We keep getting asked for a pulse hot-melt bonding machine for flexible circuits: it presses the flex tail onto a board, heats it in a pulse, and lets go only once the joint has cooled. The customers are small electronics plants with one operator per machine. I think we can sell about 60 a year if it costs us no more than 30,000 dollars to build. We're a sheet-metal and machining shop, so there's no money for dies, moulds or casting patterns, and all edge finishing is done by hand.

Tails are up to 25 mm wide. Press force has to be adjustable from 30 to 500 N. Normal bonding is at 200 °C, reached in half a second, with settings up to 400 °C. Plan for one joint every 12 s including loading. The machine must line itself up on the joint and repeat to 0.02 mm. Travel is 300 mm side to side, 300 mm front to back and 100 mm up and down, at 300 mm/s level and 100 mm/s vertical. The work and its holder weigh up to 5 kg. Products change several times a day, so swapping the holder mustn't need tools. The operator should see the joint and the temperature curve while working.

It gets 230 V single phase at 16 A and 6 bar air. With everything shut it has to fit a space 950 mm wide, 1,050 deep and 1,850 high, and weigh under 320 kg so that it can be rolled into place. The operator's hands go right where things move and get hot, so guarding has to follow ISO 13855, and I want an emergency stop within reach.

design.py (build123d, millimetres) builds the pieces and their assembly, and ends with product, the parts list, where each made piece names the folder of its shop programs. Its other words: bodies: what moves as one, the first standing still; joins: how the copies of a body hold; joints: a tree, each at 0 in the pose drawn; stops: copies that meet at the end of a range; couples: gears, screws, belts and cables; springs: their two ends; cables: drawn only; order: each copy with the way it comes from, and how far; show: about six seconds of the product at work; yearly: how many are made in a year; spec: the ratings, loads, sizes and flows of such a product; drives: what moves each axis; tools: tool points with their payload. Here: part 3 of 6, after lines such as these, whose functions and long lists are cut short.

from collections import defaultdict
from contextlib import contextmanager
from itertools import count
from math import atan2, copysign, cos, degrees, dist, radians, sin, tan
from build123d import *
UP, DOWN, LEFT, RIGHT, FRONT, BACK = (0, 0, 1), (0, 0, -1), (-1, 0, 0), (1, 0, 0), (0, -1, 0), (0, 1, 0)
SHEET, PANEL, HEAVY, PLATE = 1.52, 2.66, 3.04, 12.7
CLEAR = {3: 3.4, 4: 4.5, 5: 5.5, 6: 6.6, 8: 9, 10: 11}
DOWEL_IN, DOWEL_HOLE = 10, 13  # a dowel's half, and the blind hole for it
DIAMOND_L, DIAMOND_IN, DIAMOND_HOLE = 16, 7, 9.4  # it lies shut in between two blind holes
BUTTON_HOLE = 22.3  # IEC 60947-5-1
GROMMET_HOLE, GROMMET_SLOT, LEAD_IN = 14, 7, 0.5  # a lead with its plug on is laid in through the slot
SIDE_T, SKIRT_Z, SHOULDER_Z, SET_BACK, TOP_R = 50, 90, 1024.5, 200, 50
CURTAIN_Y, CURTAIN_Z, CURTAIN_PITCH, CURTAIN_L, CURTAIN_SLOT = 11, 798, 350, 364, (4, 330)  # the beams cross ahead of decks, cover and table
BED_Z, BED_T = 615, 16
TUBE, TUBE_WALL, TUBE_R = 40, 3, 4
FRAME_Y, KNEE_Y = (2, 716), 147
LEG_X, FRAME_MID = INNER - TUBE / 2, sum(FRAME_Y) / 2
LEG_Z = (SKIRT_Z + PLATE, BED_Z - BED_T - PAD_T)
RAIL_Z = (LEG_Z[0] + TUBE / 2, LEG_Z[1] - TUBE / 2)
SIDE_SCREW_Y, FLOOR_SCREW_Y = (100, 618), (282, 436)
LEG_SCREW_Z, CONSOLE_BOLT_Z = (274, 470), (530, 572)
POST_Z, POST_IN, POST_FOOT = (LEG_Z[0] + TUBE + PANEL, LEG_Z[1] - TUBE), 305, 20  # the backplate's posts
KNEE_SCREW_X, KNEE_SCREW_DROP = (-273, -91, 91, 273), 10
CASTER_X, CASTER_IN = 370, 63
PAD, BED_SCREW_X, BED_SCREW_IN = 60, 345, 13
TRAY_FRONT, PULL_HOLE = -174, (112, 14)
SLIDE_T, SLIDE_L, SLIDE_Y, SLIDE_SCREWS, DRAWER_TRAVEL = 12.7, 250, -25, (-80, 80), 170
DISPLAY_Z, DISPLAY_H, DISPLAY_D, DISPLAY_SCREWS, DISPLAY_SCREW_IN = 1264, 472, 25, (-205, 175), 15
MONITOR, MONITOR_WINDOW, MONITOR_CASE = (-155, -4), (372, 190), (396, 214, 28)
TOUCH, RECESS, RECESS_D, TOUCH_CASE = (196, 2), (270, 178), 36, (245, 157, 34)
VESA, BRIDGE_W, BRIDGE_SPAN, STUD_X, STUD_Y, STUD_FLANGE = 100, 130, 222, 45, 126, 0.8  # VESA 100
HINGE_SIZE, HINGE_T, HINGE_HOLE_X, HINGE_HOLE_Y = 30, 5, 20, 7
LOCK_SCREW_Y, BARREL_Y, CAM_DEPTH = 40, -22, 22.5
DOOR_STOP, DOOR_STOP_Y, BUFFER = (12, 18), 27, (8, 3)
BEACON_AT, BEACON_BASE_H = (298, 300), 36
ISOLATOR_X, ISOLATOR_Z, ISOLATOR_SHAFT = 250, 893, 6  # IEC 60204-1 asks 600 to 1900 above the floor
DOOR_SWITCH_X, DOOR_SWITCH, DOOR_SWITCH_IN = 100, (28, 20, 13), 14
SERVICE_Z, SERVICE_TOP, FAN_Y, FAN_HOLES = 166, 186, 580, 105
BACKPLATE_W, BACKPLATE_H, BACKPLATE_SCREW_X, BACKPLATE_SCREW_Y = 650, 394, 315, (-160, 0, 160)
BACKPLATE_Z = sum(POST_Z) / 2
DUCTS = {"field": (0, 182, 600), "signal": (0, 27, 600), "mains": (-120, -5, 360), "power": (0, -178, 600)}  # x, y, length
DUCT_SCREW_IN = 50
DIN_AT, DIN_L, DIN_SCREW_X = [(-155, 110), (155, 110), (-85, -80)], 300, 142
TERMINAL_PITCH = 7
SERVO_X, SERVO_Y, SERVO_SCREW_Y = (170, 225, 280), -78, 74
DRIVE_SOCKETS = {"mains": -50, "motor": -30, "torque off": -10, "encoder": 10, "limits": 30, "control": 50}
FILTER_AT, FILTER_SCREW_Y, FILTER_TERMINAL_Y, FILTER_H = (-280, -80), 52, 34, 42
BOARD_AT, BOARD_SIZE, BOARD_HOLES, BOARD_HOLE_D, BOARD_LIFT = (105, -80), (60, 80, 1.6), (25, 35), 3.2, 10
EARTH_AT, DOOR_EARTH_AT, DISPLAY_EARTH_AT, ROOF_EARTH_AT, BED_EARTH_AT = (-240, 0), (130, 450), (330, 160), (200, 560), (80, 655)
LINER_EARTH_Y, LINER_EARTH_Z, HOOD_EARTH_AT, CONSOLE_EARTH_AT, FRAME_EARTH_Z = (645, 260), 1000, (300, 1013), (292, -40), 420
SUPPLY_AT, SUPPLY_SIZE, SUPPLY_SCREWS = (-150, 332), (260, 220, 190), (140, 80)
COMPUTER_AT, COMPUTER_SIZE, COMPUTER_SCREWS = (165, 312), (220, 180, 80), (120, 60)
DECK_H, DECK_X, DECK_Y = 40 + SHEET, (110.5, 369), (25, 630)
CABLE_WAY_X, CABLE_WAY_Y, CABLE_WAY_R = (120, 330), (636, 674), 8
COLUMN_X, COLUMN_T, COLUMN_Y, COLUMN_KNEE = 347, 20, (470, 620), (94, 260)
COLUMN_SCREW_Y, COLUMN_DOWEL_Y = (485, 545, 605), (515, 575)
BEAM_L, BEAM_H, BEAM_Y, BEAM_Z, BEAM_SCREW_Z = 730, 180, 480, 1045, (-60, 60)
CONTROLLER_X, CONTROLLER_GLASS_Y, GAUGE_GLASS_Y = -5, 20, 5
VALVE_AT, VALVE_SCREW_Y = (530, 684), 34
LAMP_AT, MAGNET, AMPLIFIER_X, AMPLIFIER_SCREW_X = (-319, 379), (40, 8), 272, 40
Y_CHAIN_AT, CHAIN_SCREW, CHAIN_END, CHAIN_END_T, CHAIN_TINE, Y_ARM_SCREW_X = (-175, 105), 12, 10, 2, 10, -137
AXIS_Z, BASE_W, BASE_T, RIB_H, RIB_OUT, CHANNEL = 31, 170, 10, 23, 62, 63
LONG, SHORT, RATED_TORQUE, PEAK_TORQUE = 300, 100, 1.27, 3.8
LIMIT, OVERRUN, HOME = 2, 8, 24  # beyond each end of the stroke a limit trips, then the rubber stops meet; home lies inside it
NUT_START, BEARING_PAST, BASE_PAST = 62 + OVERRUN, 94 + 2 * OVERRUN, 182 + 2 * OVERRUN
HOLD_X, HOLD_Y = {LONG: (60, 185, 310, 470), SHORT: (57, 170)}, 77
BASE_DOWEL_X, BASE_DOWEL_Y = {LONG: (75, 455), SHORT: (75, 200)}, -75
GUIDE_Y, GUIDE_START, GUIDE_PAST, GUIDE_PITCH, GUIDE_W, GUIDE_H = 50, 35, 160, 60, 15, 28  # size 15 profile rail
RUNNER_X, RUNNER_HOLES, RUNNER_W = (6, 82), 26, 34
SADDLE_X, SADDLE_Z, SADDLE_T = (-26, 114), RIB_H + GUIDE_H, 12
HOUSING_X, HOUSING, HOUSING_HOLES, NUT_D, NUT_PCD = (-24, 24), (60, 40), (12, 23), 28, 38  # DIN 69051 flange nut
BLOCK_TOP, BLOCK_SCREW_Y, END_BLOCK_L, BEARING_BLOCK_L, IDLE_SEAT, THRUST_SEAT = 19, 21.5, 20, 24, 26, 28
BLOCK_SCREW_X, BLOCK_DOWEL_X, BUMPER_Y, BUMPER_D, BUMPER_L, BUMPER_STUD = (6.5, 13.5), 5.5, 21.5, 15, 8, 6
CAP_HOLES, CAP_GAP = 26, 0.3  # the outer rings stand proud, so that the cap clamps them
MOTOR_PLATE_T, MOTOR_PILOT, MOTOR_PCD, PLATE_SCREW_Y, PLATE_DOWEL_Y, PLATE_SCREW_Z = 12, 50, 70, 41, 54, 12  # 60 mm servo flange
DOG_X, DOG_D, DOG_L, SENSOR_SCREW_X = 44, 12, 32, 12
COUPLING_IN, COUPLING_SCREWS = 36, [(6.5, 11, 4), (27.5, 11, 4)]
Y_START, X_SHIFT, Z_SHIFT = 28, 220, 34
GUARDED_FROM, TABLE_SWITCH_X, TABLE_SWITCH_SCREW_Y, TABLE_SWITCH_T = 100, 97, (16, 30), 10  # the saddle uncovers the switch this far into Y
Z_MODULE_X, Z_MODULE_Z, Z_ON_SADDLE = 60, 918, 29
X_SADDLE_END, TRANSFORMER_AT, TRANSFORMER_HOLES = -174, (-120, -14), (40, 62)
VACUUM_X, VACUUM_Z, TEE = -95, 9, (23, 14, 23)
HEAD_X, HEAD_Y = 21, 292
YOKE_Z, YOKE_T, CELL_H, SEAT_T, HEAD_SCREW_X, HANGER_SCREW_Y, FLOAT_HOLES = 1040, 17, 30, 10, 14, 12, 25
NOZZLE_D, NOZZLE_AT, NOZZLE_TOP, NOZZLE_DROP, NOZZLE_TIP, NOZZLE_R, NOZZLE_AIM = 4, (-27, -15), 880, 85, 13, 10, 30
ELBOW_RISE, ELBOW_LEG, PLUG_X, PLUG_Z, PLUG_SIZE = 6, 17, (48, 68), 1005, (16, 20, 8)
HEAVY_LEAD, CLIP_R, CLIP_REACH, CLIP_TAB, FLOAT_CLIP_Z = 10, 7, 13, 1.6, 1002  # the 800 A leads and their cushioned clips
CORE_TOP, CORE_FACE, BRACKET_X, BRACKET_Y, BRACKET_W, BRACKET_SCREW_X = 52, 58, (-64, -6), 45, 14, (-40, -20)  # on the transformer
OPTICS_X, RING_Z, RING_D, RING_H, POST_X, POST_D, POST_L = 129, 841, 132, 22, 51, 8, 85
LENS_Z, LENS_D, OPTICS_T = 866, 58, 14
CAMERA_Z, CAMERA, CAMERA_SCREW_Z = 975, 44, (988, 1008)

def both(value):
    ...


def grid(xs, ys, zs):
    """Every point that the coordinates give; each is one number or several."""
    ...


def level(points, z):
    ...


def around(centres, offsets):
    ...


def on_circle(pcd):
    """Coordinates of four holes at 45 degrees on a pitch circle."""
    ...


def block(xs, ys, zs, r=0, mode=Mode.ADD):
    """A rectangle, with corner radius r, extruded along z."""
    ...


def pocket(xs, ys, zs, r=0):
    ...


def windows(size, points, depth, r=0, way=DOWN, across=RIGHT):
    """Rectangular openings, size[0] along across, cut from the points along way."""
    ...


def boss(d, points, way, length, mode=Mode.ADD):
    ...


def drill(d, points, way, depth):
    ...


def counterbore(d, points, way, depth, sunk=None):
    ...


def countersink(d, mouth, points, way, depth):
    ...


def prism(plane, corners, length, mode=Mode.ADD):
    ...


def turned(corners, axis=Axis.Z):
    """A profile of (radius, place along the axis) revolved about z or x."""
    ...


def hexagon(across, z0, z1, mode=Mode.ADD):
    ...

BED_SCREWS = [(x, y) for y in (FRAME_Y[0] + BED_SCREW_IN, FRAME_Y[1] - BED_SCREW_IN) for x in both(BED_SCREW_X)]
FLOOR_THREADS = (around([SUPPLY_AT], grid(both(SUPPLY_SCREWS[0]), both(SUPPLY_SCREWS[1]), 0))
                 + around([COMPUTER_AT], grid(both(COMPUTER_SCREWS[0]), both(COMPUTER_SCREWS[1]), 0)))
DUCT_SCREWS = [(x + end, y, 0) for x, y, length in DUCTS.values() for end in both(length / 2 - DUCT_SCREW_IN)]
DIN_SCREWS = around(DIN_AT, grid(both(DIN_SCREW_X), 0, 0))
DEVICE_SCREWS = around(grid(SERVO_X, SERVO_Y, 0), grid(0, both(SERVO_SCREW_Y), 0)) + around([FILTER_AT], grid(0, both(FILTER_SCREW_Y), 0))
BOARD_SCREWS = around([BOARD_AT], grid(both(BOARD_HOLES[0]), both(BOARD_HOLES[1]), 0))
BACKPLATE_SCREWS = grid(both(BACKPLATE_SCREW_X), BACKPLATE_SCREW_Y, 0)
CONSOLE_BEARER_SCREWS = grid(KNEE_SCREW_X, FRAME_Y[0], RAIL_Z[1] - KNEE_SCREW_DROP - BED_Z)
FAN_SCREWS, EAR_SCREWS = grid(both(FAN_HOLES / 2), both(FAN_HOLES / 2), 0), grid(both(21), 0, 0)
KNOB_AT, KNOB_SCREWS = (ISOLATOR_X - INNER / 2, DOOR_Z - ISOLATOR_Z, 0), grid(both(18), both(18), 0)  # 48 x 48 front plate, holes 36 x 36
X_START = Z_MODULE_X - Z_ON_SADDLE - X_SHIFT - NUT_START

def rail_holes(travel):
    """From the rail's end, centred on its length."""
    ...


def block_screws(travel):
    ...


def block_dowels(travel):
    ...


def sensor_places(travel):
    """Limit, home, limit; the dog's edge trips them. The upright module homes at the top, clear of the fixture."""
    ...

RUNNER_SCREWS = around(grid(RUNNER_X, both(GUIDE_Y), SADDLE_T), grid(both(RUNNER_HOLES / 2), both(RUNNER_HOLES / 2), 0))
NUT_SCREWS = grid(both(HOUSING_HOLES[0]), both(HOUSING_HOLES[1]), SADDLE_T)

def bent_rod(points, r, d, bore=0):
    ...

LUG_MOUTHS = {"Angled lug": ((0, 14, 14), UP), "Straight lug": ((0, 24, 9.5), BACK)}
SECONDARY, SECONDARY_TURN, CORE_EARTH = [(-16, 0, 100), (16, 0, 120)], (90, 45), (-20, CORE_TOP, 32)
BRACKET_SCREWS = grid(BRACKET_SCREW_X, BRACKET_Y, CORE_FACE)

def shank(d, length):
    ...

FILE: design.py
def make_ball_screw(travel):
    """Ends machined for a fixed support of 12 and a plain one of 10; x as in the module."""
    x, end = travel + BEARING_PAST + 8, travel + BASE_PAST - COUPLING_IN + 13
    with BuildPart() as p:
        turned([(0, 9), (4.5, 9), (5, 9.5), (5, END_BLOCK_L), (8, END_BLOCK_L), (8, x), (6, x),
                (6, x + 31.5), (5, x + 32.5), (5, end - 0.5), (4.5, end), (0, end)], Axis.X)
    return p.part


def make_ball_nut():
    """x = 0 at the flange's seat."""
    with BuildPart() as p:
        turned([(8.03, -10), (24, -10), (24, 0), (NUT_D / 2 - 0.02, 0), (NUT_D / 2 - 0.02, 44), (NUT_D / 2 - 1, 45), (8.03, 45)], Axis.X)
        block((-10, 45), both(24), both(20), mode=Mode.INTERSECT)
        drill(CLEAR[5], grid(0, on_circle(NUT_PCD), on_circle(NUT_PCD)), LEFT, 10)
    return p.part


def make_coupling():
    with BuildPart() as p:
        turned([(5, 0), (15.5, 0), (16, 0.5), (16, 13), (13, 13), (13, 21), (16, 21), (16, 33.5), (15.5, 34), (7, 34), (7, 15), (5, 15)], Axis.X)
        for hub in ((0, 13), (21, 34)):
            pocket(hub, (0, 16), both(0.5))
        drill(6, COUPLING_SCREWS, UP, 12)
        drill(CLEAR[3], COUPLING_SCREWS, DOWN, 4)
        drill(3, COUPLING_SCREWS, DOWN, 20)
    return p.part


MOTOR_L = {False: 99, True: 135}
MOTOR_SOCKETS = {"motor": (-44, -44, 11), "brake": (-33, -44, 11), "encoder": (-13, -44, -11)}  # from the rear end


def make_motor_case(brake):
    """Flange face at x = 0; stator, brake and encoder behind it, sockets on its -y side."""
    length = MOTOR_L[brake]
    with BuildPart() as p:
        prism(Plane.YZ, [(0, -30), (30, -30, 4), (30, 30, 4), (-30, 30, 4), (-30, -30, 4)], length - 24)
        for y in on_circle(MOTOR_PCD):
            windows((11, 11), grid(7, y, on_circle(MOTOR_PCD)), length, 0, RIGHT, BACK)
        boss(54, [(length - 24, 0, 0)], RIGHT, 24)
        boss(MOTOR_PILOT - 0.03, [(0, 0, 0)], LEFT, 3)
        block((length - 50, length - 28), (-44, -26), (4, 18))
        block((length - 22, length - 4), (-44, -20), (-18, -4))
        drill(CLEAR[5], grid(0, on_circle(MOTOR_PCD), on_circle(MOTOR_PCD)), RIGHT, 7)
        drill(14.06, [(-3, 0, 0)], RIGHT, 78)
        drill(31, [(11.9, 0, 0)], RIGHT, 48.2)
    return p.part


def make_motor_rotor():
    with BuildPart() as p:
        turned([(0, -30), (6.5, -30), (7, -29.5), (7, 12), (15, 12), (15, 60), (7, 60), (7, 74), (0, 74)], Axis.X)
    return p.part


def make_bumper():
    with BuildPart() as p:
        turned([*shank(4, BUMPER_STUD), (2, 0), (BUMPER_D / 2, 0), (BUMPER_D / 2, BUMPER_L, 1), (0, BUMPER_L)])
    return p.part


def make_axis_sensor():
    """Senses upward over the origin."""
    with BuildPart() as p:
        block((-6, 22), both(6), (0, 7), 1)
        counterbore(3, [(SENSOR_SCREW_X, 0, 7)], DOWN, 7, 3)
    return p.part


def make_table_switch():
    """Senses upward over the origin."""
    with BuildPart() as p:
        block(both(10), (-10, TABLE_SWITCH_SCREW_Y[1] + 8), (0, TABLE_SWITCH_T), 2)
        counterbore(4, grid(0, TABLE_SWITCH_SCREW_Y, TABLE_SWITCH_T), DOWN, TABLE_SWITCH_T)
    return p.part


def chain_run(length, width, height, z, pitch):
    """Straight links from x = 0 to their end bracket: side plates, pivots and crossbars."""
    block((-length, 0), both(width / 2), (z, z + height))
    pocket((-length, 0), both(width / 2 - 2), (z + 2, z + height - 2))
    joints = [-x for x in range(pitch // 2, length, pitch)]
    windows((pitch / 2, width - 4), grid(joints, 0, z + height), height)
    for s in both(1):
        drill(height / 2, grid(joints, s * width / 2, z + height / 2), (0, -s, 0), 1)
    end = -length - 2 * CHAIN_END
    block((end, -length), both(width / 2), (z, z + CHAIN_END_T))
    for y in both(width / 5):  # tines for the cable ties
        block((end - CHAIN_TINE, end), (y - 3, y + 3), (z, z + CHAIN_END_T))
        block((end - CHAIN_TINE, end - CHAIN_TINE + 3), (y - 5, y + 5), (z, z + CHAIN_END_T))
    drill(CLEAR[4], grid(-length - CHAIN_END, both(CHAIN_SCREW), z), UP, CHAIN_END_T)


def make_chain_foot(height, width, fixed, pitch, **_):  # the links that lie still, as one piece
    with BuildPart() as p:
        chain_run(fixed, width - 5, height, 0, pitch)
    return p.part


def make_chain_loop(height, width, radius, moving, pitch, **_):  # the links that roll, as one piece that rides over the others
    centre = (0, 0, radius + height / 2)
    with BuildPart() as p:
        with BuildSketch(Plane.YZ):
            with Locations((0, height / 2)):
                Rectangle(width, height)
                Rectangle(width - 4, height - 4, mode=Mode.SUBTRACT)
        revolve(axis=Axis(centre, FRONT), revolution_arc=180)
        for angle in range(-75, 76, 30):
            windows((width - 4, radius / 4), [centre], radius + height, 0, (cos(radians(angle)), 0, sin(radians(angle))), BACK)
        pocket((0, radius + height), both(width / 2 - 2), (0, height + 0.5))
        pocket((0, radius + height), both(width / 2), (0, 0.5))
        chain_run(moving, width, height, 2 * radius, pitch)
    return p.part


# ---------------------------------------------------------------- bought head parts

def make_load_cell():
    with BuildPart() as p:
        turned([*shank(5, 9), (2.5, 0), (10, 0), (12.5, 3), (12.5, CELL_H - 3), (10, CELL_H), (0, CELL_H)])
        drill(5, [(0, 0, CELL_H)], DOWN, 10)
    return p.part


def cable_lug(name, palm):
    """Palm on z = 0."""
    mouth, way = LUG_MOUTHS[name]
    with BuildPart() as p:
        block(both(7), (-7, palm), (0, 4), 6.8)
        boss(13, [mouth], -Vector(way), 14 if way == UP else 16)
        drill(CLEAR[6], [(0, 0, 0)], UP, 4)
    return p.part


def make_angled_lug():
    return cable_lug("Angled lug", 22)


def make_straight_lug():
    return cable_lug("Straight lug", 10.5)


def make_earth_lug():
    with BuildPart() as p:
        block(both(4), (-4, 14), (0, 0.8), 3)
        boss(5, [(0, 10, 0)], UP, 8)
        drill(4.3, [(0, 0, 0)], UP, 0.8)
    return p.part

def make_thermocouple():
    """The junction's bead, and the end of the wires' glass sleeve."""
    with BuildPart() as p:
        turned([(0, 0), (0.4, 0), (0.4, 2), (0.75, 2), (0.75, 4), (0, 4)])
    return p.part


def make_thermocouple_plug():
    w, length, t = PLUG_SIZE
    with BuildPart() as p:
        block(both(w / 2), (-length, 0), (0, t), 2)
    return p.part


def make_thermocouple_socket():
    w, length, t = PLUG_SIZE
    with BuildPart() as p:
        block(both(w / 2), (0, length), (0, t), 2)
        drill(CLEAR[3], [(0, length / 2, 0)], UP, t)
    return p.part


def make_air_elbow():
    """Origin on the end of the nozzle, which its lower collet grips; the hose enters from the left."""
    corner = [(0, 0, ELBOW_RISE)]
    with BuildPart() as p:
        block(both(5), both(5), (ELBOW_RISE - 5, ELBOW_RISE + 5))
        for way in (DOWN, LEFT):
            boss(9, corner, way, ELBOW_LEG)
        for way in (DOWN, LEFT):
            drill(NOZZLE_D, around(corner, [Vector(way) * ELBOW_RISE]), way, ELBOW_LEG)
        drill(3.2, [(0, 0, 0)], UP, ELBOW_RISE + 2)
        drill(2.8, corner, LEFT, ELBOW_RISE)
    return p.part


def make_transformer():
    with BuildPart() as p:
        block(both(52), both(69), (0, 3), 4)
        block(both(48), both(CORE_TOP), (3, CORE_FACE), 3)
        block(both(32), both(36), (CORE_FACE, 84), 12)
        boss(16, SECONDARY, DOWN, 40)
        drill(6, SECONDARY, DOWN, 14)
        drill(4, BRACKET_SCREWS, DOWN, 10)
        drill(4, [CORE_EARTH], FRONT, 10)
        drill(CLEAR[5], grid(both(TRANSFORMER_HOLES[0]), both(TRANSFORMER_HOLES[1]), 0), UP, 3)
    return p.part


def make_lead_clip():  # its tab on z = 0, the lead along x
    centre = [(-6, CLIP_REACH, CLIP_R)]
    with BuildPart() as p:
        block(both(5.5), (-6, CLIP_REACH), (0, CLIP_TAB))
        boss(2 * CLIP_R, centre, RIGHT, 12)
        drill(HEAVY_LEAD, centre, RIGHT, 12)
        drill(CLEAR[4], [(0, 0, 0)], UP, CLIP_TAB)
    return p.part


def make_camera():
    with BuildPart() as p:
        block(both(CAMERA / 2), both(CAMERA / 2), (0, 46), 3)
        drill(25.4, [(0, 0, 0)], UP, 6)  # C-mount
        drill(4, grid(0, CAMERA / 2, [z - CAMERA_Z for z in CAMERA_SCREW_Z]), FRONT, 6)
    return p.part


def make_lens():
    r, top = LENS_D / 2, CAMERA_Z - LENS_Z
    with BuildPart() as p:
        turned([(0, 3), (r - 3, 3), (r - 3, 0), (r, 0), (r, 38), (24, 46), (24, top - 10), (16, top - 8), (16, top), (12.7, top), (12.7, top + 4), (0, top + 4)])
    return p.part


def make_ring_light():
    r = RING_D / 2
    with BuildPart() as p:
        turned([(38, 8), (r - 6, 0), (r, 0), (r, 2), (r - 3, 2), (r - 3, RING_H - 2), (r, RING_H - 2), (r, RING_H), (r - 4, RING_H), (r - 4, RING_H - 1),
                (r - 8, RING_H - 1), (r - 8, RING_H), (44, RING_H), (44, RING_H - 2), (38, RING_H - 2)])
        with Locations((0, 0, RING_H)), PolarLocations(POST_X, 6):
            Hole(2, 9.5)
    return p.part


def make_push_fitting():
    """A swivel tee, its stem along y; the right-hand port is plugged."""
    x, y, z = TEE
    with BuildPart() as p:
        boss(5, [(0, 0, 0)], FRONT, 5)
        boss(11, [(0, 0, 0)], BACK, y + 6)
        boss(9, [(0, y, 0)], UP, z)
        boss(10, [(-x, y, z)], RIGHT, 2 * x)
        boss(13, grid((-x, x - 4), y, z), RIGHT, 4)
        drill(3, [(0, -5, 0)], BACK, y + 7)
        drill(4, [(0, y, -2)], UP, z + 2)
        drill(6, [(-x, y, z)], RIGHT, x + 3)
    return p.part


# ---------------------------------------------------------------- bought cabinet fittings

WHEEL_X, WHEEL_Z, WHEEL_D = 52, 33, 56


def make_caster_body():
    """Top face at z = 0; the wheel trails along +x."""
    z = WHEEL_Z - SKIRT_Z
    with BuildPart() as p:
        turned([(0, 12), (6, 12), (6, 0), (36, 0), (36, -8), (40, -10), (45, -42, 30), (42, -64), (0, -64)])
        prism(Plane.XZ.offset(-20), [(25, -13), (WHEEL_X, -16, 10), (WHEEL_X + 15, z - 12, 9), (25, z - 6)], 40)
        for way in (LEFT, FRONT, BACK):  # windows to the thumbwheel
            windows((28, 38), around([(0, 0, -31)], [Vector(way) * 27]), 23, 4, way, UP)
        boss(68, [(0, 0, -38)], UP, 12)
        drill(WHEEL_D + 4, [(WHEEL_X, -14, z)], BACK, 28)
        boss(12, [(WHEEL_X, -23, z)], BACK, 46)
    return p.part


def make_caster_foot():
    with BuildPart() as p:
        turned([(0, 0), (34, 0, 3), (34, 18, 3), (16, 22), (16, SKIRT_Z - 64), (0, SKIRT_Z - 64)])
        drill(WHEEL_D + 4, [(WHEEL_X, -14, WHEEL_Z)], BACK, 28)
    return p.part


def make_caster_wheel():
    with BuildPart() as p:
        turned([(6, -13), (WHEEL_D / 2, -13, 5), (WHEEL_D / 2, 13, 5), (6, 13)])
    return p.part


def hinge_leaf(side, knuckles):
    """Mounting face at z = 0, pin along y."""
    block((side * (HINGE_T + 0.3), side * HINGE_SIZE), both(HINGE_SIZE / 2), (0, HINGE_T), 1.5)
    for y0, y1 in knuckles:
        boss(2 * HINGE_T, [(0, y0, HINGE_T)], BACK, y1 - y0)
        block((0, side * 8), (y0, y1), (1, HINGE_T))
    countersink(CLEAR[5], 11.2, grid(side * HINGE_HOLE_X, both(HINGE_HOLE_Y), HINGE_T), DOWN, HINGE_T)


def make_fixed_leaf():
    with BuildPart() as p:
        hinge_leaf(1, [(-HINGE_SIZE / 2, -5.1), (5.1, HINGE_SIZE / 2)])
        boss(4, [(0, -HINGE_SIZE / 2 - 2, HINGE_T)], BACK, HINGE_SIZE + 4)
    return p.part


def make_door_leaf():
    with BuildPart() as p:
        hinge_leaf(-1, [both(5)])
        drill(4.1, [(0, -5, HINGE_T)], BACK, 10)
    return p.part


def make_lock_body():
    with BuildPart() as p:
        block(both(18.5), both(48), (0, 7), 18)
        chamfer(p.edges().group_by(Axis.Z)[-1], 2)
        pocket(both(12), (-35, 33), (5, 7), 9)
        block(both(10.5), (-10, 31.5), (5, 7.5), 7.5)  # flush lever
        block(both(10.5), (-33.5, -11), (5, 7), 3)
        block(both(11), both(33), (-18, 0), 10.5)
        drill(14.1, [(0, BARREL_Y, 7)], DOWN, 25)
        drill(17.1, [(0, BARREL_Y, 7)], DOWN, 3)
        drill(4, grid(0, both(LOCK_SCREW_Y), 0), UP, 6)
    return p.part


def make_lock_barrel():
    with BuildPart() as p:
        turned([(0, -CAM_DEPTH), (8.5, -CAM_DEPTH), (8.5, -18.05), (7, -18.05), (7, 4.05), (8.5, 4.05), (8.5, 7.5), (0, 7.5)])
        block(both(4), both(4), (-CAM_DEPTH - 2.8, -CAM_DEPTH))
        pocket(both(1), both(4), (2, 7.5))
        drill(5, [(0, 0, -CAM_DEPTH - 2.8)], UP, 10)
    return p.part


def make_push_button():
    with BuildPart() as p:
        turned([(0, -34), (9.5, -34), (9.5, -18), (11, -18), (11, 0), (14.5, 0), (14.5, 1), (12, 3), (9, 3), (9, 2), (8.3, 2), (8.3, 3), (0, 3)])
    return p.part


GUARD_T = 1.5


def make_button_guard():
    with BuildPart() as p:
        turned([(11, 0), (22, 0), (22, 4), (18, 5), (16, 5), (16, GUARD_T), (11, GUARD_T)])
        block(both(11), (18, 25), (0, 8), 2)
        block(both(6), (-27, -18), (2, 5), 2)
    return p.part


def make_guard_lid():
    with BuildPart() as p:
        turned([(16, 5), (18, 5), (17, 11), (0, 11), (0, 9.5), (15.5, 9.5)])
    return p.part


def make_emergency_stop():
    with BuildPart() as p:
        turned([(0, -45), (10.5, -45), (10.5, -18), (11, -18), (11, 0), (15, 0), (15, 10), (11, 12), (11, 16), (17.5, 18), (17.5, 28, 4), (0, 31)])
        with Locations((0, 0, 24)), PolarLocations(19.5, 12):  # flutes for the twist that releases it
            Cylinder(3, 16, mode=Mode.SUBTRACT)
    return p.part


def make_stop_shroud():
    with BuildPart() as p:
        prism(Plane.XY, [(-41, -33), (41, -33), (41, 41, 40), (-41, 41, 40)], 34)
        prism(Plane.XY.offset(2), [(-36, -33), (36, -33), (36, 36, 35), (-36, 36, 35)], 32, Mode.SUBTRACT)
        prism(Plane.YZ.offset(-41), [(-34, 5), (4, 34), (-34, 34)], 82, Mode.SUBTRACT)
        boss(56, [(0, -12, 0)], UP, 2)
        drill(BUTTON_HOLE, [(0, 0, 0)], UP, 2)
    return p.part


def make_beacon_base():
    with BuildPart() as p:
        turned([(0, -14), (11, -14), (11, 0), (26, 0), (26, 22), (28.5, 26), (28.5, BEACON_BASE_H), (0, BEACON_BASE_H)])
    return p.part


def make_beacon_lens():
    with BuildPart() as p:
        turned([(26.5, 0), (28.5, 0), (27, 40, 6), (0, 40), (0, 38), (25, 38, 4)])
    return p.part


def barbs(w, h, behind):
    """Two sprung catches of a part that snaps into an opening h high, behind its panel."""
    for s in both(1):
        y = s * h / 2
        prism(Plane.YZ.offset(-w / 2), [(y - s, -behind), (y + s * 0.5, -behind), (y - s, -behind - 6)], w)
        pocket(both(w / 2 + 1), (y - s * 1.4, y - s * 2.6), (-behind - 7, -0.5))


def make_hole_plug():
    with BuildPart() as p:
        turned([(0, 1.2), (6, 1.2), (7.5, 0), (5.95, 0), (5.95, -1.6), (6.35, -1.6), (5.6, -6), (5, -6), (5, 0), (0, 0)])
    return p.part


def make_door_buffer():
    with BuildPart() as p:
        boss(BUFFER[0], [(0, 0, 0)], DOWN, BUFFER[1])
    return p.part


def make_grommet():
    with BuildPart() as p:
        turned([(4.5, -2), (9, -2, 1), (9, 0), (7, 0), (7, SHEET), (9, SHEET), (9, SHEET + 2, 1), (4.5, SHEET + 2)])
    return p.part


def make_cable_bush():
    with BuildPart() as p:
        turned([(4.5, -PANEL), (GROMMET_HOLE / 2, -PANEL), (GROMMET_HOLE / 2, 0), (9, 0), (9, 2, 1), (4.5, 2)])
    return p.part


def make_edge_guard():  # lines a cable way of the bed
    x, (y0, y1) = (CABLE_WAY_X[1] - CABLE_WAY_X[0]) / 2, CABLE_WAY_Y
    with BuildPart() as p:
        for out, zs, mode in ((0, (-BED_T, 0), Mode.ADD), (4, (0, 1.5), Mode.ADD), (-1.5, (-BED_T, 1.5), Mode.SUBTRACT)):
            block(both(x + out), (y0 - out, y1 + out), zs, CABLE_WAY_R + out, mode)
    return p.part


def make_drawer_pull():
    w, h = PULL_HOLE
    with BuildPart() as p:
        block(both(69), (-15, 12), (0, 2.5), 1)
        block(both(w / 2 - 0.2), both(h / 2 - 0.2), (-14, 0), 1)
        pocket(both(50), (-11, 8), (0.5, 2.5))
        block((-48.5, 48.5), (-9.8, 6.8), (0.5, 2))  # push flap
        barbs(30, h, HEAVY + SHEET + 0.05)
    return p.part


def make_slide_outer():  # x = 0 on the hanger
    with BuildPart() as p:
        block((-10, 0), both(SLIDE_L / 2), both(17.5))
        pocket((-8.5, -5), (2 - SLIDE_L / 2, SLIDE_L / 2 - 2), both(16))
        pocket((-10, -5), (-SLIDE_L / 2, SLIDE_L / 2 - 2), both(12))
        drill(4, grid(0, SLIDE_SCREWS, 0), LEFT, 5)
    return p.part


def make_slide_inner():
    with BuildPart() as p:
        block((-SLIDE_T, -5.1), (-SLIDE_L / 2, SLIDE_L / 2 - 2), both(11.9))
        block((-8.4, -5.1), (2 - SLIDE_L / 2 + DRAWER_TRAVEL, SLIDE_L / 2 - 2), both(15.9))
        drill(4, grid(-SLIDE_T, SLIDE_SCREWS, 0), RIGHT, 6)
    return p.part


def make_keyboard():
    with BuildPart() as p:
        block(both(160), both(62), (0, 18), 6)
        with BuildSketch(Plane.XY.offset(18)):
            with GridLocations(19, 19, 15, 5):
                Rectangle(16, 16)
        extrude(amount=4)
    return p.part


def screen_case(size, glass):
    """Front at z = 0, a recess for the glass, VESA threads in the back."""
    w, h, d = size
    with BuildPart() as p:
        block(both(w / 2), both(h / 2), (-d, 0), 3)
        windows(glass, [(0, 0, 0)], 2)
        drill(4, grid(both(VESA / 2), both(VESA / 2), -d), UP, 8)
    return p.part


MONITOR_GLASS, TOUCH_GLASS = (360, 176), (180, 94)


def make_monitor():
    return screen_case(MONITOR_CASE, MONITOR_GLASS)


def make_touchscreen():
    return screen_case(TOUCH_CASE, TOUCH_GLASS)


def make_glass(size):
    with BuildPart() as p:
        block(both(size[0] / 2), both(size[1] / 2), (-2, -0.2))
    return p.part


def make_light_curtain():  # its window on x = 0
    with BuildPart() as p:
        block((0, 26), both(8), both(CURTAIN_L / 2), 2)
        drill(4, grid(0, 0, both(CURTAIN_PITCH / 2)), RIGHT, 8)
    return p.part


CONTROLLER_GLASS = (44, 52)


def make_temperature_controller():
    with BuildPart() as p:
        block(both(24), both(48), (0, 5), 2)
        block(both(22.3), both(45.8), (-65, 0))
        windows(CONTROLLER_GLASS, [(0, CONTROLLER_GLASS_Y, 5)], 2)
        boss(7, grid(both(15), (-17, -38), 5) + grid((-15, -5, 5, 15), -27.5, 5), UP, 1)
        barbs(20, 92, SHEET + 0.05)
    return p.part


GAUGE_GLASS = (26, 16)


def make_vacuum_switch():
    with BuildPart() as p:
        block(both(20), both(20), (0, 5), 3)
        block(both(15.3), both(15.3), (-26, 0))
        windows(GAUGE_GLASS, [(0, GAUGE_GLASS_Y, 5)], 2)
        boss(5, grid((-9, 0, 9), -10, 5), UP, 1)
        barbs(14, 31, PANEL + 0.05)
    return p.part


def make_lamp_base():
    with BuildPart() as p:
        prism(Plane.XZ.offset(-35), [(-40, 0), (40, 0), (40, 42, 10), (20, 66, 8), (-20, 66, 8), (-40, 42, 10)], 70)
        boss(22, [(0, -35, 26)], FRONT, 3)  # magnet switch
        drill(MAGNET[0], [(0, 0, 0)], UP, MAGNET[1])
    return p.part


def make_lamp_magnet():
    with BuildPart() as p:
        boss(MAGNET[0], [(0, 0, 0)], UP, MAGNET[1])
    return p.part


GOOSENECK = [(0, 0, 66), (0, 0, 112), (-22, -60, 186), (-44, -150, 288), (-20, -205, 352), (70, -209, 348), (118, -209, 320)]


def make_gooseneck():
    way = (Vector(GOOSENECK[-1]) - Vector(GOOSENECK[-2])).normalized()
    with BuildPart() as p:
        neck = bent_rod(GOOSENECK, 45, 10)
        with Locations(*[neck ^ (k / 100) for k in range(3, 62)]):
            Cylinder(5.8, 3)
        boss(18, [GOOSENECK[0]], UP, 9)
        for d, start, length in ((20, -4, 16), (32, 12, 34), (35, 46, 18)):
            boss(d, [Vector(GOOSENECK[-1]) + way * start], way, length)
        drill(29, [Vector(GOOSENECK[-1]) + way * 60], way, 4)
    return p.part


def make_valve_manifold():
    """x = 0 on the column's face."""
    with BuildPart() as p:
        block((0, 50), both(28), both(14), 2)
        block((0, 3), both(VALVE_SCREW_Y + 6), both(10))
        drill(CLEAR[4], grid(0, both(VALVE_SCREW_Y), 0), RIGHT, 3)
    return p.part


def make_solenoid_valve():
    with BuildPart() as p:
        block(both(11), both(28), (0, 46), 2)
    return p.part


def make_force_amplifier():
    """Hangs from z = 0."""
    with BuildPart() as p:
        block(both(32), both(26), (-96, 0), 6)
        block(both(AMPLIFIER_SCREW_X + 7), both(10), (-2, 0), 3)
        drill(CLEAR[4], grid(both(AMPLIFIER_SCREW_X), 0, 0), DOWN, 2)
    return p.part


# ---------------------------------------------------------------- bought electrics and air set

DIN_H = 7.5


def make_din_rail():  # EN 60715, 35 x 7.5
    half = [(13.5, 0), (13.5, DIN_H - 1), (17.5, DIN_H - 1), (17.5, DIN_H), (12.5, DIN_H), (12.5, 1)]
    with BuildPart() as p:
        prism(Plane.YZ.offset(-DIN_L / 2), half + [(-y, z) for y, z in half[::-1]], DIN_L)
        drill(CLEAR[4], grid(both(DIN_SCREW_X), 0, 0), UP, 1)
    return p.part


# Devices on the rails: x and y on the backplate, width, height, depth
DIN_DEVICES = {
    "DC supply": (-272, 110, 60, 110, 110), "Fuse terminals": (-200, 110, 80, 80, 60), "Safety relay": (-135, 110, 45, 100, 110),
    "Curtain relay": (-88, 110, 45, 100, 110), "Two hand relay": (-51, 110, 23, 100, 110), "Network switch": (-22, 110, 30, 100, 80),
    "PLC": (72, 110, 130, 100, 75), "Input module": (160, 110, 45, 100, 75), "Output module": (206, 110, 45, 100, 75),
    "Light controller": (260, 110, 45, 100, 90),
    "Main breaker": (-212, -80, 36, 86, 70), "Control breaker": (-175, -80, 36, 86, 70), "Contactor": (-133, -80, 45, 80, 86),
    "Heater contactor": (-96, -80, 27, 80, 70), "Mains terminals": (-56, -80, 50, 60, 45), "Earth terminals": (15, -80, 90, 60, 45),
}


def make_din_device(name):
    """z = 0 on the rail's face; terminals on both shoulders."""
    w, h, d = DIN_DEVICES[name][2:]
    with BuildPart() as p:
        block(both(w / 2), both(h / 2), (0, d - 14))
        block(both(w / 2), both(h / 2 - 16), (d - 14, d))
        windows((w - 8, h - 44), [(0, 0, d)], 1)
        for s in both(1):
            prism(Plane.YZ.offset(-w / 2), [(s * 17.55, 0), (s * 17.55, -1.05), (s * 17.1, -1.05), (s * 18, -5), (s * 19, -5), (s * 19, 0)], w)
        with Locations((0, 0, d - 14)), GridLocations(TERMINAL_PITCH, h - 16, w // TERMINAL_PITCH, 2):
            Hole(2.25, 4)
    return p.part


def make_wire_duct(length):
    with BuildPart() as p:
        block(both(length / 2), both(15), (0, 50))
        pocket(both(length / 2), both(13.5), (2, 50))
        windows((10, 32), grid(range(20 - length // 2, length // 2, 20), 0, 50), 42)
        drill(CLEAR[4], grid(both(length / 2 - DUCT_SCREW_IN), 0, 0), UP, 2)
    return p.part


def make_servo_drive():
    with BuildPart() as p:
        block(both(21), both(SERVO_SCREW_Y + 6), (0, 2))
        block(both(21), both(66), (2, 135))
        windows((8, 4), grid(17, 66, range(14, 100, 9)), 132, 0, FRONT)  # heat sink
        for y in DRIVE_SOCKETS.values():
            block(both(8), (y - 9, y + 9), (135, 145), 1)
        drill(CLEAR[4], grid(0, both(SERVO_SCREW_Y), 0), UP, 2)
    return p.part


def make_mains_filter():
    with BuildPart() as p:
        block(both(12), both(FILTER_SCREW_Y + 7), (0, 2), 4)
        block(both(26), both(42), (0, FILTER_H), 4)
        drill(CLEAR[4], grid(0, both(FILTER_SCREW_Y), 0), UP, 2)
    return p.part


def make_filter_terminal_block():
    with BuildPart() as p:
        block(both(18), both(6), (0, 14), 1)
        drill(5, grid((-10, 0, 10), 0, 14), DOWN, 4)
    return p.part


def floor_unit(size, screws):
    """A finned case on a flange."""
    w, d, h = size
    with BuildPart() as p:
        block(both(screws[0] + 8), both(screws[1] + 12), (0, 2), 4)
        block(both(w / 2), both(d / 2), (0, h), 4)
        windows((6, d - 30), grid(range(-90, 91, 15), 0, h), 8)
        drill(CLEAR[5], grid(both(screws[0]), both(screws[1]), 0), UP, 2)
    return p.part


def make_pulse_supply():
    return floor_unit(SUPPLY_SIZE, SUPPLY_SCREWS)


def make_computer():
    return floor_unit(COMPUTER_SIZE, COMPUTER_SCREWS)


def make_fan():
    with BuildPart() as p:
        block(both(60), both(60), (-25, 0), 5)
        drill(114, [(0, 0, 0)], DOWN, 25)
        boss(42, [(0, 0, -2)], DOWN, 23)
        with Locations((0, 0, -14)), PolarLocations(38, 7):
            Box(40, 22, 1.5, rotation=(40, 0, 0))
        drill(CLEAR[4], grid(both(FAN_HOLES / 2), both(FAN_HOLES / 2), 0), DOWN, 25)
    return p.part


def make_mains_inlet():
    with BuildPart() as p:
        block(both(27), both(16), (0, 3), 5)
        block(both(16), both(12), (-24, 0), 2)
        windows((29, 21), [(0, 0, 3)], 20, 2)
        for x, y in ((-6.5, -4), (6.5, -4), (0, 4)):
            block((x - 2.5, x + 2.5), (y - 1, y + 1), (-17, -2))
        drill(CLEAR[3], EAR_SCREWS, UP, 3)
    return p.part


def make_isolator():
    """Its square shaft enters the handle as the door shuts."""
    with BuildPart() as p:
        block(both(27), both(20), (-50, 0), 3)
        block(both(ISOLATOR_SHAFT / 2), both(ISOLATOR_SHAFT / 2), (0, 17))
        drill(4, EAR_SCREWS, DOWN, 10)
    return p.part


def make_isolator_knob():
    with BuildPart() as p:
        block(both(24), both(24), (0, 3), 5)
        boss(32, [(0, 0, 3)], UP, 6)
        block(both(5), both(22), (9, 22), 4)
        boss(22, [(0, 0, 0)], DOWN, 12)
        windows((ISOLATOR_SHAFT + 4, ISOLATOR_SHAFT + 0.4), [(0, 0, -12)], 10, way=UP)
        drill(CLEAR[4], KNOB_SCREWS, UP, 3)
    return p.part


def make_blanking_plate():
    with BuildPart() as p:
        block(both(24), both(24), (0, 3), 5)
        drill(CLEAR[4], KNOB_SCREWS, UP, 3)
    return p.part


def make_door_switch():
    """The coded magnet on the door has the same case."""
    w, d, h = DOOR_SWITCH
    with BuildPart() as p:
        block(both(27), both(6), (0, 3), 3)
        block(both(w / 2), both(d / 2), (0, h), 2)
        drill(CLEAR[4], EAR_SCREWS, UP, 3)
    return p.part


def make_air_regulator():
    with BuildPart() as p:
        block(both(28), both(9), (0, 3), 3)
        block(both(15), both(18), (0, 42), 3)
        boss(32, [(0, -18, 22)], FRONT, 55)  # filter bowl
        boss(28, [(0, 18, 22)], BACK, 16)  # knob
        boss(26, [(0, 0, 42)], UP, 10)  # gauge
        drill(8, [(-15, 0, 34)], RIGHT, 12)  # push-in inlet
        drill(CLEAR[4], EAR_SCREWS, UP, 3)
    return p.part


def make_air_bulkhead():
    with BuildPart() as p:
        hexagon(24, 0, 8)
        boss(22, [(0, 0, 0)], DOWN, 20)
        drill(6, [(0, 0, 8)], DOWN, 28)
    return p.part


# ---------------------------------------------------------------- places, in the order of assembly

PLACES, BODIES, JOINS, STEPS, ACTIVE = defaultdict(list), defaultdict(list, frame=[]), [], [[]], ["frame"]
WORLD, EARTH_LUGS = Location(), {}


def datum(origin, x=RIGHT, z=UP):
    return Plane(origin, x, z).location


def heading(frame, way):
    return [round(v, 5) + 0 for v in (frame * Pos(*way)).position - frame.position]


def spot(frame, point):
    return [round(v, 3) + 0 for v in (frame * Pos(*point)).position]


def copy(piece, place, body=None):
    PLACES[piece].append(place)
    name = f"{piece}-{len(PLACES[piece])}"
    BODIES[body or ACTIVE[-1]].append(name)
    return name


def step(names, way, frame=WORLD, travel=100):
    STEPS[-1].append({"put": names, "from": heading(frame, way), "travel": travel})
    return names


def put(piece, points, way=UP, frame=WORLD, turn=(0, 0, 0), travel=100):
    """Copies at points of a frame, brought in from way."""
    return step([copy(piece, frame * Location(p, turn)) for p in points], way, frame, travel)


def stand(piece, points, way, frame=WORLD, travel=30):
    """Copies whose own z points along way, brought in from there."""
    return step([copy(piece, frame * Plane(p, z_dir=way).location) for p in points], way, frame, travel)


def screws(size, points, way=UP, frame=WORLD, lift=0.0):
    """Screws with their heads toward way, bearing lift beyond the points. Those of the axes, the head and the locks,
    and all short ones without a locking nut or washer, are set in thread locker."""
    kind, thread = size.split()
    return stand(f"{kind} screw {thread}", around(points, [Vector(way) * lift]), way, frame, int(thread.split("x")[1]) + 10)


def then(*moves):
    """The last step's way out goes on by further straight moves."""
    last = STEPS[-1][-1]
    last["path"] = [list(Vector(last.pop("from")) * last.pop("travel")), *map(list, moves)]


def join(how, names, other):
    JOINS.extend([name, other, how] for name in names)
    return names


def clinch(d, sheet, points, way, frame=WORLD, t=SHEET):
    """Nuts pressed into the far face of a sheet whose near face holds the points."""
    join("press", stand(f"Clinch nut M{d}", around(points, [Vector(way) * t]), way, frame), sheet)


def rivet_nuts(d, tube, points, way):
    join("stake", stand(f"Rivet nut M{d}", points, way), tube)


def dowels(piece, points, way, frame=WORLD):
    """Pressed half way into the face that holds the points."""
    join("press", stand("Dowel 6x20", around(points, [Vector(way) * -DOWEL_IN]), way, frame), piece)


def round_and_diamond(piece, points, way, frame=WORLD):
    """A round dowel, and a diamond dowel whose relief points at it."""
    first, second = map(Vector, points)
    dowels(piece, [first], way, frame)
    at = Plane(second - Vector(way) * DIAMOND_IN, second - first, way).location
    join("press", step([copy("Diamond dowel", frame * at)], way, frame, 30), piece)


def earth_studs(sheet, points, frame):
    """Clinched into a panel whose face is the frame's z = 0."""
    join("press", put("Clinch stud M4x10", level(points, 0), UP, frame, (180, 0, 0)), sheet)


def earth_lug(name, at, frame, seat_z=-SHEET, fixing="Nut M4"):
    EARTH_LUGS[name] = len(PLACES["Earth lug"])
    for piece, lift in (("Earth lug", 0), ("Toothed washer", 0.8), (fixing, 1.4)):
        stand(piece, level([at], seat_z - lift), DOWN, frame)


def lug_screws(points, way, frame):
    stand("Conical washer", around(points, [Vector(way) * 4]), way, frame)
    screws("Cap M6x16", points, way, frame, 5.5)


def lead_clip(at, along, way, frame, size):
    put("Lead clip", HERE, UP, frame * datum(at, along, way), travel=20)
    screws(size, [at], way, frame, CLIP_TAB)


@contextmanager
def bench(name, way, frame=WORLD, travel=100):
    """What is built aside, then brought in as one."""
    STEPS.append([])
    yield
    steps = STEPS.pop()
    STEPS[-1].append({"group": name, "steps": steps})
    step([f"@{name}"], way, frame, travel)


@contextmanager
def riding(body):
    ACTIVE.append(body)
    yield
    ACTIVE.pop()


HERE = [(0, 0, 0)]
BED = Pos(0, 0, BED_Z)
DECK = Pos(0, 0, BED_Z + DECK_H)
FLOOR = Pos(0, 0, POST_Z[0])
BACKPLATE = datum((0, FLOOR_SCREW_Y[1] + POST_FOOT + PANEL, BACKPLATE_Z), LEFT, BACK)
BEARER = Pos(0, FLOOR_SCREW_Y[0], POST_Z[1])
DISPLAY = datum((0, SET_BACK, DISPLAY_Z), RIGHT, FRONT)
SERVICE = datum((0, FRAME_Y[1] + SHEET, SERVICE_Z), LEFT, BACK)
HEAD = Pos(HEAD_X, HEAD_Y, 0)
MODULES = {
    "Y": dict(frame=datum((0, Y_START, BED_Z), BACK, UP), travel=LONG, shift=0, lead=10, on="frame", moves="table"),
    "X": dict(frame=datum((X_START, BEAM_Y, BEAM_Z), RIGHT, FRONT), travel=LONG, shift=X_SHIFT, lead=10, on="frame", moves="carriage"),
    "Z": dict(frame=datum((Z_MODULE_X, BEAM_Y - SADDLE_Z - SADDLE_T, Z_MODULE_Z), UP, FRONT), travel=SHORT, shift=Z_SHIFT, lead=5, on="carriage", moves="ram"),
}
JOINTS, STOPS, COUPLES, DRIVES = [], [], [], []


def joint(name, kind, on, moves, at, axis, **more):
    JOINTS.append({"name": name, "type": kind, "on": on, "moves": moves, "at": list(at), "axis": list(axis), **more})


def stop(name, at, *between):
    STOPS.append({"joint": name, "at": at, "between": list(between)})


def build_frame():
    ends = (FRAME_Y[0] + TUBE / 2, FRAME_Y[1] - TUBE / 2)
    sides = {}
    for s, name in ((-1, "left"), (1, "right")):
        with bench(f"{name} ladder", (s, 0, 0)):
            legs = put("Frame leg", [(s * LEG_X, ends[0], LEG_Z[0])])
            rails = step([copy("Side rail", Location((s * LEG_X, FRAME_MID, z), (turn, 0, 90 - 90 * s))) for z, turn in zip(RAIL_Z, (0, 180))], BACK)
            legs = legs + put("Frame leg", [(s * LEG_X, ends[1], LEG_Z[0])], BACK, turn=(0, 0, 180))
            for leg, y, inward in zip(legs, FRAME_Y, (1, -1)):
                join("weld", rails, leg)
                join("weld", put("Foot plate", [(s * CASTER_X, y + inward * CASTER_IN, SKIRT_Z)], DOWN, turn=(0, 0, 90 - 90 * inward)), leg)
                join("weld", put("Bed pad", [(s * BED_SCREW_X, y + inward * BED_SCREW_IN, LEG_Z[1])], UP, turn=(0, 0, 90 - 90 * inward)), leg)
            sides[s] = [*legs, *rails, legs[1]]
        if s < 0:
            cross = put("Panel rail", [(0, ends[0], RAIL_Z[1])], RIGHT) + put("Cross rail", [(0, ends[1], RAIL_Z[1])], RIGHT)
            cross = cross + put("Panel rail", grid(0, KNEE_Y + TUBE / 2, RAIL_Z), RIGHT) + put("Panel rail", [(0, ends[1], RAIL_Z[0])], RIGHT, turn=(0, 0, 180))
    for rail, left, right in zip(cross, sides[-1], sides[1]):
        join("weld", [left, right], rail)
    stud_at = datum((LEG_X, FRAME_Y[1] - TUBE, FRAME_EARTH_Z), LEFT, BACK)
    join("weld", stand("Weld stud", HERE, DOWN, stud_at), sides[1][1])
    earth_lug("frame", (0, 0), stud_at, -STUD_FLANGE)
    for s, (front, rear, lower, upper, _) in sides.items():
        rivet_nuts(4, front, grid(s * LEG_X, FRAME_Y[0], LEG_SCREW_Z), FRONT)
        rivet_nuts(6, front, grid(s * LEG_X, FRAME_Y[0], CONSOLE_BOLT_Z), FRONT)
        rivet_nuts(4, rear, [(s * LEG_X, FRAME_Y[1], SERVICE_Z)], BACK)
        rivet_nuts(5, lower, grid(s * LEG_X, FLOOR_SCREW_Y, LEG_Z[0] + TUBE), UP)
        rivet_nuts(5, upper, grid(s * LEG_X, FLOOR_SCREW_Y, LEG_Z[1] - TUBE), DOWN)
    for rail, z in zip(cross[2:4], RAIL_Z):
        rivet_nuts(4, rail, grid(KNEE_SCREW_X, KNEE_Y, z - KNEE_SCREW_DROP), FRONT)
    rivet_nuts(4, cross[0], around(CONSOLE_BEARER_SCREWS, [(0, 0, BED_Z)]), FRONT)
    rivet_nuts(4, cross[4], grid(KNEE_SCREW_X, FRAME_Y[1], RAIL_Z[0] - KNEE_SCREW_DROP), BACK)
    for point, swivel in zip(grid(both(CASTER_X), (FRAME_Y[0] + CASTER_IN, FRAME_Y[1] - CASTER_IN), 0), (26, -90, 60, -90)):
        at = Location(point, (0, 0, swivel))
        step([copy("Caster body", at * Pos(0, 0, SKIRT_Z)), copy("Caster foot", at), copy("Caster wheel", at * Location((WHEEL_X, 0, WHEEL_Z), (90, 0, 0)))], DOWN)


def build_electrics():
    with bench("floor", UP, travel=20):
        clinch(5, put("Cabinet floor", HERE, UP, FLOOR)[0], FLOOR_THREADS, DOWN, FLOOR, PANEL)
    then((0, -45, 0), (800, 0, 0))
    screws("Button M5x16", grid(both(LEG_X), FLOOR_SCREW_Y[0], 0), UP, FLOOR)
    for s, name in ((-1, "left"), (1, "right")):
        at = Location((0, FLOOR_SCREW_Y[1], BACKPLATE_Z), (0, 90 - 90 * s, 0))
        with bench(f"{name} panel post", LEFT, at):
            clinch(5, put("Panel post", HERE, UP, at)[0], grid(BACKPLATE_SCREW_X, POST_FOOT, BACKPLATE_SCREW_Y), FRONT, at, PANEL)
    for z, way in zip(POST_Z, (UP, DOWN)):
        screws("Button M5x16", grid(both(LEG_X), FLOOR_SCREW_Y[1], z), way, lift=PANEL)
    put("Pulse supply", level([SUPPLY_AT], 0), UP, FLOOR)
    put("Computer", level([COMPUTER_AT], 0), UP, FLOOR)
    screws("Button M5x8", FLOOR_THREADS, UP, FLOOR, 2)
    put("Cable bearer", HERE, DOWN, BEARER)
    screws("Button M5x16", grid(both(LEG_X), 0, -SHEET), DOWN, BEARER)
    with bench("backplate", BACK, travel=300):
        plate, = put("Backplate", HERE, UP, BACKPLATE)
        clinch(4, plate, DUCT_SCREWS + DIN_SCREWS + DEVICE_SCREWS, DOWN, BACKPLATE, PANEL)
        clinch(3, plate, BOARD_SCREWS, DOWN, BACKPLATE, PANEL)
        rails = put("DIN rail", level(DIN_AT, 0), UP, BACKPLATE)
        screws("Button M4x6", DIN_SCREWS, UP, BACKPLATE, 1)
        for x, y, length in DUCTS.values():
            put(f"Wire duct {length}", [(x, y, 0)], UP, BACKPLATE)
        put("Servo drive", grid(SERVO_X, SERVO_Y, 0), UP, BACKPLATE)
        at = BACKPLATE * Pos(*FILTER_AT)
        step([copy("Mains filter", at), *[copy("Filter terminal block", at * Pos(0, y, FILTER_H)) for y in both(FILTER_TERMINAL_Y)]], BACK)
        screws("Button M4x8", DUCT_SCREWS + DEVICE_SCREWS, UP, BACKPLATE, 2)
        put("Board spacer", BOARD_SCREWS, UP, BACKPLATE)
        put("Brake board", level([BOARD_AT], BOARD_LIFT), UP, BACKPLATE)
        screws("Button M3x6", BOARD_SCREWS, UP, BACKPLATE, BOARD_LIFT + BOARD_SIZE[2])
        for name, (x, y, *_) in DIN_DEVICES.items():
            rail = next(r for r, at in zip(rails, DIN_AT) if at[1] == y and abs(at[0] - x) < DIN_L / 2)
            join("snap", put(name, [(x, y, DIN_H)], UP, BACKPLATE), rail)
    screws("Button M5x10", BACKPLATE_SCREWS, UP, BACKPLATE)

def build_bed():
    with bench("bed", UP):
        bed, = put("Bed", HERE, UP, BED)
        for x in both(COLUMN_X):
            round_and_diamond(bed, grid(x, COLUMN_DOWEL_Y, 0), UP, BED)
        put("Column", grid(both(COLUMN_X), 0, 0), UP, BED)
        screws("Cap M8x30", grid(both(COLUMN_X), COLUMN_SCREW_Y, -BED_T), DOWN, BED)
        earth_lug("bed", BED_EARTH_AT, BED, -BED_T, "Button screw M4x8")
    screws("Cap M10x20", level(BED_SCREWS, -10.5), UP, BED)


def build_spindle(axis, frame, travel, shift, lead, on, moves):
    """The ball screw with its nut, housing and both supports; gives the copy of the screw."""
    size, spin = "Long" if travel == LONG else "Short", f"{axis} screw"
    line, along = frame * Pos(0, 0, AXIS_Z), Rot(0, 90, 0)
    nut_x, fixed = NUT_START + shift, travel + BEARING_PAST
    face = fixed + BEARING_BLOCK_L
    screw, nut = step([copy(f"{size} ball screw", line, spin), copy(f"{size} ball nut", line * Pos(nut_x + HOUSING_X[0], 0, 0), moves)], UP, line)
    with riding(moves):
        housing, = put("Nut housing", [(nut_x, 0, 0)], RIGHT, line)
        screws("Cap M5x20", grid(nut_x + HOUSING_X[0], on_circle(NUT_PCD), on_circle(NUT_PCD)), LEFT, line, 10)
    with bench(f"{axis} fixed support", RIGHT, line):
        put("Bearing block", [(fixed, 0, 0)], UP, line)
        for x in (face - 16, face - 8):
            step([copy("Thrust inner ring", line * Pos(x, 0, 0) * along, spin), copy("Thrust outer ring", line * Pos(x, 0, 0) * along)], RIGHT, line)
        put("Bearing cap", [(face, 0, 0)], RIGHT, line, (0, 90, 0))
        screws("Cap M3x10", grid(face, both(CAP_HOLES / 2), both(CAP_HOLES / 2)), RIGHT, line, HEAVY)
        far, _ = stand("Bumper", grid(fixed, both(BUMPER_Y), 0), LEFT, line)
    with riding(spin):
        stand("Bearing spacer", [(face, 0, 0)], RIGHT, line)
        stand("Lock nut", [(face + 7, 0, 0)], RIGHT, line)
    with bench(f"{axis} idle support", LEFT, line):
        put("End block", HERE, UP, line)
        at = line * Pos(END_BLOCK_L - 8, 0, 0) * along
        join("press", step([copy("Idle inner ring", at, spin), copy("Idle outer ring", at)], RIGHT, line)[:1], screw)  # journal k5
        near, _ = stand("Bumper", grid(END_BLOCK_L, both(BUMPER_Y), 0), RIGHT, line)
    ends = [-shift - OVERRUN, travel - shift + OVERRUN]
    joint(axis, "slide", on, moves, spot(line, (nut_x, 0, 0)), heading(line, RIGHT), range=ends)
    joint(spin, "hinge", on, spin, spot(line, (face - 8, 0, 0)), heading(line, RIGHT))
    COUPLES.append({"follows": spin, "drive": axis, "ratio": -360 / lead, "between": [screw, nut], "unit": True})
    stop(axis, ends[0], nut, near)
    stop(axis, ends[1], housing, far)
    return screw


def build_module(axis, bearer):
    module = MODULES[axis]
    frame, travel, shift, lead, on, moves = module.values()
    size, motor = ("Long", "Servo") if travel == LONG else ("Short", "Brake servo")
    end, saddle = travel + BASE_PAST, frame * Pos(NUT_START + shift, 0, SADDLE_Z)
    with riding(on):
        dowels(bearer, grid(BASE_DOWEL_X[travel], BASE_DOWEL_Y, 0), UP, frame)
        with bench(f"{axis} module", UP, frame):
            base, = put(f"{size} base", HERE, UP, frame)
            for y in both(GUIDE_Y):
                runners = [copy(f"{size} guide block", frame * Pos(NUT_START + shift + x, y, RIB_H), moves) for x in RUNNER_X]
                put(f"{size} guide rail", [(GUIDE_START, y, RIB_H)], UP, frame)
                screws("Cap M4x16", grid([GUIDE_START + x for x in rail_holes(travel)], y, RIB_H + 9.7), UP, frame)
                step(runners, LEFT, frame)
            round_and_diamond(base, block_dowels(travel), UP, frame)
            with bench(f"{axis} spindle", UP, frame):
                screw = build_spindle(axis, **module)
            screws("Cap M5x40", grid(block_screws(travel), both(BLOCK_SCREW_Y), AXIS_Z + BLOCK_TOP - 7.5), UP, frame)
            with riding(f"{axis} screw"):
                coupling = join("clamp", put("Coupling", [(end - COUPLING_IN, 0, AXIS_Z)], RIGHT, frame), screw)
            dowels(base, grid(end, both(PLATE_DOWEL_Y), PLATE_SCREW_Z), RIGHT, frame)
            put("Motor plate", [(end, 0, AXIS_Z)], RIGHT, frame)
            screws("Cap M5x20", grid(end, both(PLATE_SCREW_Y), PLATE_SCREW_Z), RIGHT, frame, MOTOR_PLATE_T)
            flange_at = frame * Location((end + MOTOR_PLATE_T, 0, AXIS_Z), (180 * (axis == "Z"), 0, 0))
            case, rotor = step([copy(f"{motor} motor", flange_at), copy(f"{motor} rotor", flange_at, f"{axis} screw")], RIGHT, frame)
            join("clamp", coupling, rotor)
            screws("Cap M5x16", grid(7, on_circle(MOTOR_PCD), on_circle(MOTOR_PCD)), RIGHT, flange_at)
            with riding(f"{axis} screw"):
                screws("Cap M3x10", COUPLING_SCREWS, UP, frame * Pos(end - COUPLING_IN, 0, AXIS_Z))
            put("Axis sensor", grid(sensor_places(travel), HOLD_Y, BASE_T), UP, frame)
            screws("Cap M3x10", grid([x + SENSOR_SCREW_X for x in sensor_places(travel)], HOLD_Y, BASE_T + 4), UP, frame)
        screws("Cap M5x20", grid(HOLD_X[travel], both(HOLD_Y), BASE_T), UP, frame)
    with riding(moves):
        with bench(f"{axis} saddle", UP, frame):
            put(f"{axis} saddle", HERE, UP, saddle)
            put("Sensor dog", [(DOG_X, HOLD_Y, -DOG_L)], DOWN, saddle)
            screws("Cap M5x16", [(DOG_X, HOLD_Y, SADDLE_T)], UP, saddle, -5.5)
        screws("Cap M4x12", RUNNER_SCREWS, UP, saddle, -4.5)
        screws("Cap M5x16", NUT_SCREWS, UP, saddle, -5.5)
    push = radians(360) * 0.9 / lead * 1000  # newtons for each N m of the motor, at 90 % efficiency
    DRIVES.append({"joint": axis, "by": [case, rotor], "rated": round(RATED_TORQUE * push), "peak": round(PEAK_TORQUE * push),
                   "speed": 300 if travel == LONG else 100, "brake": travel == SHORT})
    return saddle * Pos(0, 0, SADDLE_T)
